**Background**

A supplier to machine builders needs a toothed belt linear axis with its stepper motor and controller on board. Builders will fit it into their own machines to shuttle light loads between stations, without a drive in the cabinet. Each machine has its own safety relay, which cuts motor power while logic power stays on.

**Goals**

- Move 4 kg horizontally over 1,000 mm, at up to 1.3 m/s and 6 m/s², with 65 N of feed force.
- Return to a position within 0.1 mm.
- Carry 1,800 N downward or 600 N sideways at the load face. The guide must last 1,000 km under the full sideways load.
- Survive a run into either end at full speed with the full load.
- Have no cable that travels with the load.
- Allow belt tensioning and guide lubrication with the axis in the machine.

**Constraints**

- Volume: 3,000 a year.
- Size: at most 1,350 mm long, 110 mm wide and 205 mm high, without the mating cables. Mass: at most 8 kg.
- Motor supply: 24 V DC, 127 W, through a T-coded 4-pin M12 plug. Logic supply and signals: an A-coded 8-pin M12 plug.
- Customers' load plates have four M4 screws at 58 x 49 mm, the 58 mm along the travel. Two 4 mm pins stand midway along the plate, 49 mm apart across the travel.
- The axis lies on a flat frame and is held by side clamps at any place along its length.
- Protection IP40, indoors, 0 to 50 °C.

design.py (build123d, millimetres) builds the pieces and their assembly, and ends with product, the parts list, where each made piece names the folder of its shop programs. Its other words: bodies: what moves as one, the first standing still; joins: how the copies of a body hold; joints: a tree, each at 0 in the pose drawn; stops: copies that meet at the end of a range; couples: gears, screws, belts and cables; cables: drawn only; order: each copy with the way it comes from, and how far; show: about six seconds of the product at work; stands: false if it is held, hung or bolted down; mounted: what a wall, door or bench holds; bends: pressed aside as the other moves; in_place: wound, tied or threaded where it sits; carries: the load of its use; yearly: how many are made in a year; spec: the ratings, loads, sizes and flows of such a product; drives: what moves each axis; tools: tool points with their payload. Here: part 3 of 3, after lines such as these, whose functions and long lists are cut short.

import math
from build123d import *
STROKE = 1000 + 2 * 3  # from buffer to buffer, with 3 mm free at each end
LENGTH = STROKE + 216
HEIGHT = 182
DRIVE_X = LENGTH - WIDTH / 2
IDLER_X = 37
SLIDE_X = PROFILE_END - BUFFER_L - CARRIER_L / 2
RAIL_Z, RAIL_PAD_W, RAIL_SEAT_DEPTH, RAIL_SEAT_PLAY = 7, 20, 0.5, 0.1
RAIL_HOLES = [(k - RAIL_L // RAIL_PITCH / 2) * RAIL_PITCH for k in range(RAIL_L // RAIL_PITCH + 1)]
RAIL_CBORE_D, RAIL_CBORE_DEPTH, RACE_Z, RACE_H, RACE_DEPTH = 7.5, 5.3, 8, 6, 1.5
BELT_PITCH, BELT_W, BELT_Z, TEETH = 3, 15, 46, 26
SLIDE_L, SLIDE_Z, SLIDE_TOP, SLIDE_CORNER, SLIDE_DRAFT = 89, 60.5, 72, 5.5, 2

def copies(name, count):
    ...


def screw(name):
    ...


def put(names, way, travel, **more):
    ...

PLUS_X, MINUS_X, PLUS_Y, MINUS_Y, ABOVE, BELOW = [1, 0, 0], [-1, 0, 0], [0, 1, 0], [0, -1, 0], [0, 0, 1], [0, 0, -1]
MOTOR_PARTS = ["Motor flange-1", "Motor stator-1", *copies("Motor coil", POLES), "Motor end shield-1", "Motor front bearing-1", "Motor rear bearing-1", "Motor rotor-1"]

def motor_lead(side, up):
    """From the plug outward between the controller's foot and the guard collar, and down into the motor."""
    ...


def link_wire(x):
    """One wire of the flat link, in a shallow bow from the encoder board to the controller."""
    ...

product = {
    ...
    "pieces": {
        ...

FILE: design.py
        "Coupling screw, thread lock": screw("ISO4762 M2.5x10"),
        "Encoder screw": screw("ISO4762 M2.5x12"),
        "Board screw": screw("ISO4762 M2.5x6"),
        "Slide screw, thread lock": screw("ISO7380 M4x12"),
        "Controller screw": screw("ISO4762 M3x10"),
        "Belt clamp screw, thread lock": {"bought": "ISO4026 M5x8"},
        "Strip screw": {"bought": "ISO4026 M3x4", "finish": "blackened steel"},
    },
    "bodies": {
        "frame": ["Profile-1"],
        "slide": ["Guide carriage-1", "Carrier-1", *copies("Carrier screw, thread lock", 4), *copies("Belt clamp", 2), *copies("Belt clamp screw, thread lock", 2),
                  *copies("Clamp body", 2), *copies("Clamp body screw, thread lock", 4),
                  "Slide-1", *copies("Slide screw, thread lock", 2), *copies("Slide dowel", 2), *copies("Switch magnet", 2), *copies("Strip deflector", 2), "Slide cover-1"],
        "drive shaft": ["Drive shaft-1", "Drive pulley-1", "Pulley flange-3", "Pulley flange-4", "Lower bearing inner ring-1", "Upper bearing inner ring-1", *copies("Coupling hub", 2),
                        *copies("Coupling screw, thread lock", 2), "Coupling spider-1", "Motor rotor-1", "Magnet holder-1", "Encoder magnet-1"],
        "idler": ["Idler pulley-1", "Pulley flange-1", "Pulley flange-2", *copies("Idler bearing outer ring", 2)],
    },
    "joins": [
        *[[name, "Profile-1", "glue"] for name in copies("Magnetic strip", 2)],
        ["Sealing plug-1", "End cap-1", "press"],
        ["Idler axle-1", "Idler holder-1", "press"],
        *[[name, "Idler pulley-1", "press"] for name in copies("Idler bearing outer ring", 2)],
        ["Axle clip-1", "Idler axle-1", "snap"],
        *[[name, "End cap-1", "press"] for name in copies("Guide post", 2) + copies("Centring sleeve", 2)],
        *[[name, "Drive shaft-1", "press"] for name in ("Drive pulley-1", "Lower bearing inner ring-1", "Upper bearing inner ring-1")],
        ["Drive shaft-1", "Pulley flange-3", "stake"],
        *[[f"Buffer-{k}", f"Guide post-{k}", "press"] for k in (1, 2)],
        *[[name, "Drive housing-1", "press"] for name in ("Buffer-3", "Buffer-4", "Centring sleeve-3", "Centring sleeve-4")],
        *[[name, "Slide-1", "glue"] for name in copies("Switch magnet", 2)],
        *[[name, "Carrier-1", "press"] for name in copies("Slide dowel", 2) + copies("Strip deflector", 2)],
        ["Slide cover-1", "Slide-1", "snap"],
        *[["Cover strip-1", name, "magnet"] for name in copies("Magnetic strip", 2)],
        ["Coupling hub-1", "Drive shaft-1", "clamp"],
        ["Coupling hub-2", "Motor rotor-1", "clamp"],
        ["Magnet holder-1", "Motor rotor-1", "glue"],
        ["Encoder magnet-1", "Magnet holder-1", "glue"],
        ["Keypad-1", "Rear cover-1", "glue"],  # with silicone adhesive
        *[[name, "Controller board-1", "solder"] for name in ("Power plug insert-1", "Logic plug insert-1", "Motor socket-1", "Link socket-1")],
        ["Encoder socket-1", "Encoder board-1", "solder"],
        ["Motor lead plug-1", "Motor socket-1", "snap"],
        ["Link plug-1", "Link socket-1", "press"],
        ["Link plug-2", "Encoder socket-1", "press"],
    ],
    "joints": [
        {"name": "stroke", "type": "slide", "on": "frame", "moves": "slide", "at": [SLIDE_X, 0, RAIL_Z + RACE_Z], "axis": PLUS_X, "range": [-STROKE, 0]},
        {"name": "motor", "type": "hinge", "on": "frame", "moves": "drive shaft", "at": [DRIVE_X, 0, BELT_Z], "axis": ABOVE},
        {"name": "idler", "type": "hinge", "on": "frame", "moves": "idler", "at": [IDLER_X, 0, BELT_Z], "axis": ABOVE},
    ],
    "stops": [{"joint": "stroke", "at": -STROKE, "between": ["Carrier-1", "Buffer-1"]}, {"joint": "stroke", "at": 0, "between": ["Carrier-1", "Buffer-3"]}],
    "couples": [
        {"follows": "motor", "drive": "stroke", "ratio": 360 / (TEETH * BELT_PITCH), "between": ["Drive pulley-1", "Belt clamp-2"], "belt": "Toothed belt-1"},
        {"follows": "idler", "drive": "stroke", "ratio": 360 / (TEETH * BELT_PITCH), "between": ["Idler pulley-1", "Belt clamp-1"], "belt": "Toothed belt-1"},
    ],
    # Only the deflectors and the cover's lips bend the strip; the others pass under its travelling arch
    "bends": [["Cover strip-1", name] for name in ("Slide-1", "Carrier-1", "Slide cover-1", *copies("Strip deflector", 2), *copies("Slide screw, thread lock", 2), *copies("Slide dowel", 2))],
    # The peak is the motor's 1.1 N m at the pulley's pitch radius
    "drives": [{"joint": "stroke", "by": ["Motor stator-1", "Motor rotor-1"], "rated": 65, "peak": 88, "speed": 1300, "brake": False}],
    "tools": [{"on": "Slide-1", "at": [SLIDE_X, 0, SLIDE_TOP], "payload_kg": 4}],
    "carries": [{"on": ["Slide-1"], "newtons": 40}],
    # Supply: 24 V, 5.3 A from the T-coded plug, through fuse and reverse-polarity switch to the two motor bridges; an outside safety relay cuts it.
    #         24 V, 0.3 A from the A-coded plug, or through a diode from the power plug, for the line drivers and the 3.3 V regulator
    #         (0.1 A: controller, encoder, lights). Functional earth goes from the T-coded plug through a board screw to the housings.
    # Motor: 5.3 A a phase from two gate drivers and eight 60 V MOSFETs, which lose about 2 W; four leads of 0.75 mm2 on an 8.5 A plug.
    #        The microcontroller measures each phase's current at its shunt and regulates it.
    #        From 29 V a chopper burns the braking energy, 85 W at most, in 8.2 ohms. No holding brake, fan or stop button.
    # Encoder, keys and status light: 3.3 V, SPI, one analogue input and one output, on the eight-wire link.
    "cables": [
        *[{"d": 1.6, "finish": f"{colour} plastic", "through": motor_lead(side, up)} for side, up, colour in ((-1, -1, "red"), (-1, 1, "blue"), (1, -1, "green"), (1, 1, "black"))],
        *[{"d": 0.6, "finish": "grey plastic", "through": link_wire(k - 3.5)} for k in range(8)],
    ],
    "order": [
        {"put": ["Profile-1"]},
        put("Guide rail-1", ABOVE, 60),
        put(copies("Rail screw", len(RAIL_HOLES)), ABOVE, 60),
        put(copies("Magnetic strip", 2), ABOVE, 10),
        {"group": "carriage", "steps": [
            {"put": ["Guide carriage-1"]},
            put("Carrier-1", ABOVE, 20),
            put(copies("Slide dowel", 2), ABOVE, 15),
            put(copies("Carrier screw, thread lock", 4), ABOVE, 45)]},
        # The carriage runs over from its transport rail, butted against the rail's end at the open profile
        put("@carriage", PLUS_X, 100),
        {"group": "upper idler bearing", "steps": [{"put": ["Idler bearing inner ring-2", "Idler bearing outer ring-2"]}, put("Pulley flange-2", BELOW, 10)]},
        {"group": "idler pulley", "steps": [
            {"put": ["Idler bearing inner ring-1", "Idler bearing outer ring-1"]},
            put("Pulley flange-1", ABOVE, 10),
            put("Idler pulley-1", ABOVE, 10),
            put("@upper idler bearing", ABOVE, 10)]},
        {"group": "tensioner", "steps": [
            {"put": ["Idler holder-1"]},
            put("Idler axle-1", ABOVE, 30),
            put("@idler pulley", ABOVE, 30),
            put("Axle clip-1", PLUS_X, 25),
            put(copies("Guide post", 2), PLUS_X, 50)]},
        {"group": "idler end", "steps": [
            {"put": ["End cap-1"]},
            put(copies("Centring sleeve", 2), PLUS_X, 15),
            put("@tensioner", PLUS_X, 20),
            put("Tension screw, thread lock-1", MINUS_X, 30),
            put(copies("Buffer", 2), PLUS_X, 15),
            put("Sealing plug-1", MINUS_X, 15)]},
        put("@idler end", MINUS_X, 65),
        put(copies("Cap screw", 4), MINUS_X, 30),
        {"group": "drive end", "steps": [{"put": ["Drive housing-1"]}, put(["Centring sleeve-3", "Centring sleeve-4", "Buffer-3", "Buffer-4"], MINUS_X, 15)]},
        put("@drive end", PLUS_X, 25),
        put(copies("Housing screw", 4), PLUS_X, 85),
        {"group": "drive pulley", "steps": [
            {"put": ["Pulley flange-3"]},
            put("Drive pulley-1", ABOVE, 10),
            put("Pulley flange-4", ABOVE, 10),
            put("Drive shaft-1", ABOVE, 35),
            put(["Lower bearing inner ring-1", "Lower bearing outer ring-1"], BELOW, 15),
            put(["Upper bearing inner ring-1", "Upper bearing outer ring-1"], ABOVE, 30)]},
        put("@drive pulley", ABOVE, 45),
        # The belt goes in slack with the two ends: round the open idler, and as a wide loop into the housing, where the pulley drops through it.
        *[{"group": f"belt end {k}", "steps": [{"put": [f"Clamp body-{k}"]}, put(f"Belt clamp-{k}", PLUS_X, 25), put(f"Belt clamp screw, thread lock-{k}", PLUS_Y, 15)]} for k in (1, 2)],
        *[{"put": [f"@belt end {k}"], "path": [[0, 6, 0], [0, 0, 30]]} for k in (1, 2)],
        {"put": ["Toothed belt-1"], "in_place": "threaded"},
        # With these screws in, the tension screw is turned until the long run sounds at 26 Hz
        put(copies("Clamp body screw, thread lock", 4), ABOVE, 40),
        {"group": "slide", "steps": [{"put": ["Slide-1"]}, put(copies("Switch magnet", 2), BELOW, 10)]},
        put("@slide", ABOVE, 20),
        put(copies("Slide screw, thread lock", 2), ABOVE, 25),
        put(copies("Strip deflector", 2), ABOVE, 20),
        # The strip is laid over the deflectors, and only its ends are threaded under the pads
        {"put": ["Cover strip-1"], "in_place": "threaded"},
        {"put": ["Strip clamp-1"], "path": [[10, 0, 0], [0, 0, 15]]},
        {"put": ["Strip clamp-2"], "path": [[-7.5, 0, 0], [0, 0, 15]]},
        # The cover bends the strip while its ends can still slide; one end is then pushed in by 0.4 mm, and both are clamped
        put("Slide cover-1", ABOVE, 20),
        put(copies("Strip screw", 4), ABOVE, 12),
        put("Coupling hub-1", ABOVE, 20),
        put("Coupling screw, thread lock-1", MINUS_Y, 25),
        put("Coupling spider-1", ABOVE, 20),
        put("Coupling housing-1", ABOVE, 35),
        put(copies("Coupling housing screw", 4), ABOVE, 60),
        {"group": "motor", "steps": [
            {"put": MOTOR_PARTS},
            put("Coupling hub-2", BELOW, 20),
            put("Coupling screw, thread lock-2", MINUS_X, 25),
            put("Magnet holder-1", ABOVE, 15),
            put("Encoder magnet-1", ABOVE, 10)]},
        put("@motor", ABOVE, 40),
        put(copies("Motor screw", 4), ABOVE, 70),
        {"group": "board", "steps": [
            {"put": ["Controller board-1"]},
            put(["Power plug-1", "Power plug insert-1"], MINUS_Y, 10),
            put(["Logic plug-1", "Logic plug insert-1"], MINUS_Y, 10),
            put(["Motor socket-1", "Link socket-1"], PLUS_Y, 10)]},
        # The controller is closed on the bench, with the link hanging out of its window
        {"group": "controller", "steps": [
            {"put": ["Controller lid-1"]},
            put("Thermal pad-1", PLUS_Y, 10),
            put("@board", PLUS_Y, 35),
            put(copies("Board screw", 2), PLUS_Y, 25),
            put(copies("Plug nut", 2), MINUS_Y, 20),
            put("Link plug-1", PLUS_Y, 20),
            put("Controller housing-1", PLUS_Y, 20),
            put(copies("Lid screw", 4), MINUS_Y, 30)]},
        put("@controller", ABOVE, 60),
        put(copies("Controller screw", 2), ABOVE, 40),
        # Both leads are plugged in on the open motor, and the rear cover comes last
        {"put": ["Motor lead plug-1"], "path": [[0, 10, 0], [0, 0, 30]]},
        {"group": "encoder", "steps": [{"put": ["Encoder board-1"]}, put("Encoder socket-1", ABOVE, 10)]},
        put("@encoder", ABOVE, 20),
        put(copies("Shield spacer", 2), ABOVE, 15),
        put("Encoder shield-1", ABOVE, 15),
        put(copies("Encoder screw", 2), ABOVE, 25),
        {"put": ["Link plug-2"], "path": [[0, -4, 0], [0, 0, 20]]},
        {"group": "rear cover", "steps": [{"put": ["Rear cover-1"]}, {"put": ["Keypad-1"], "path": [[0, -6, 0], [0, 0, -30]]}]},
        put("@rear cover", ABOVE, 35),
        put(copies("Rear cover screw", 4), ABOVE, 40),
    ],
    "show": [{"move": {"stroke": -STROKE}, "seconds": 2}, {"move": {"stroke": -STROKE / 2}, "seconds": 1.2}, {"move": {"stroke": -0.8 * STROKE}, "seconds": 1},
             {"move": {"stroke": 0}, "seconds": 1.8}],
    # Clamps in the profile's lower grooves hold it down
    "stands": False,
    "mounted": ["Profile-1"],
    "spec": {"size": [LENGTH, 97.3, HEIGHT], "grams": 7300, "volts": 24, "watts": 127, "ip": 40, "celsius": [0, 50],
             "loads": [{"on": "Slide-1", "newtons": 1800, "way": BELOW}, {"on": "Slide-1", "newtons": 600, "way": PLUS_Y}]},
}
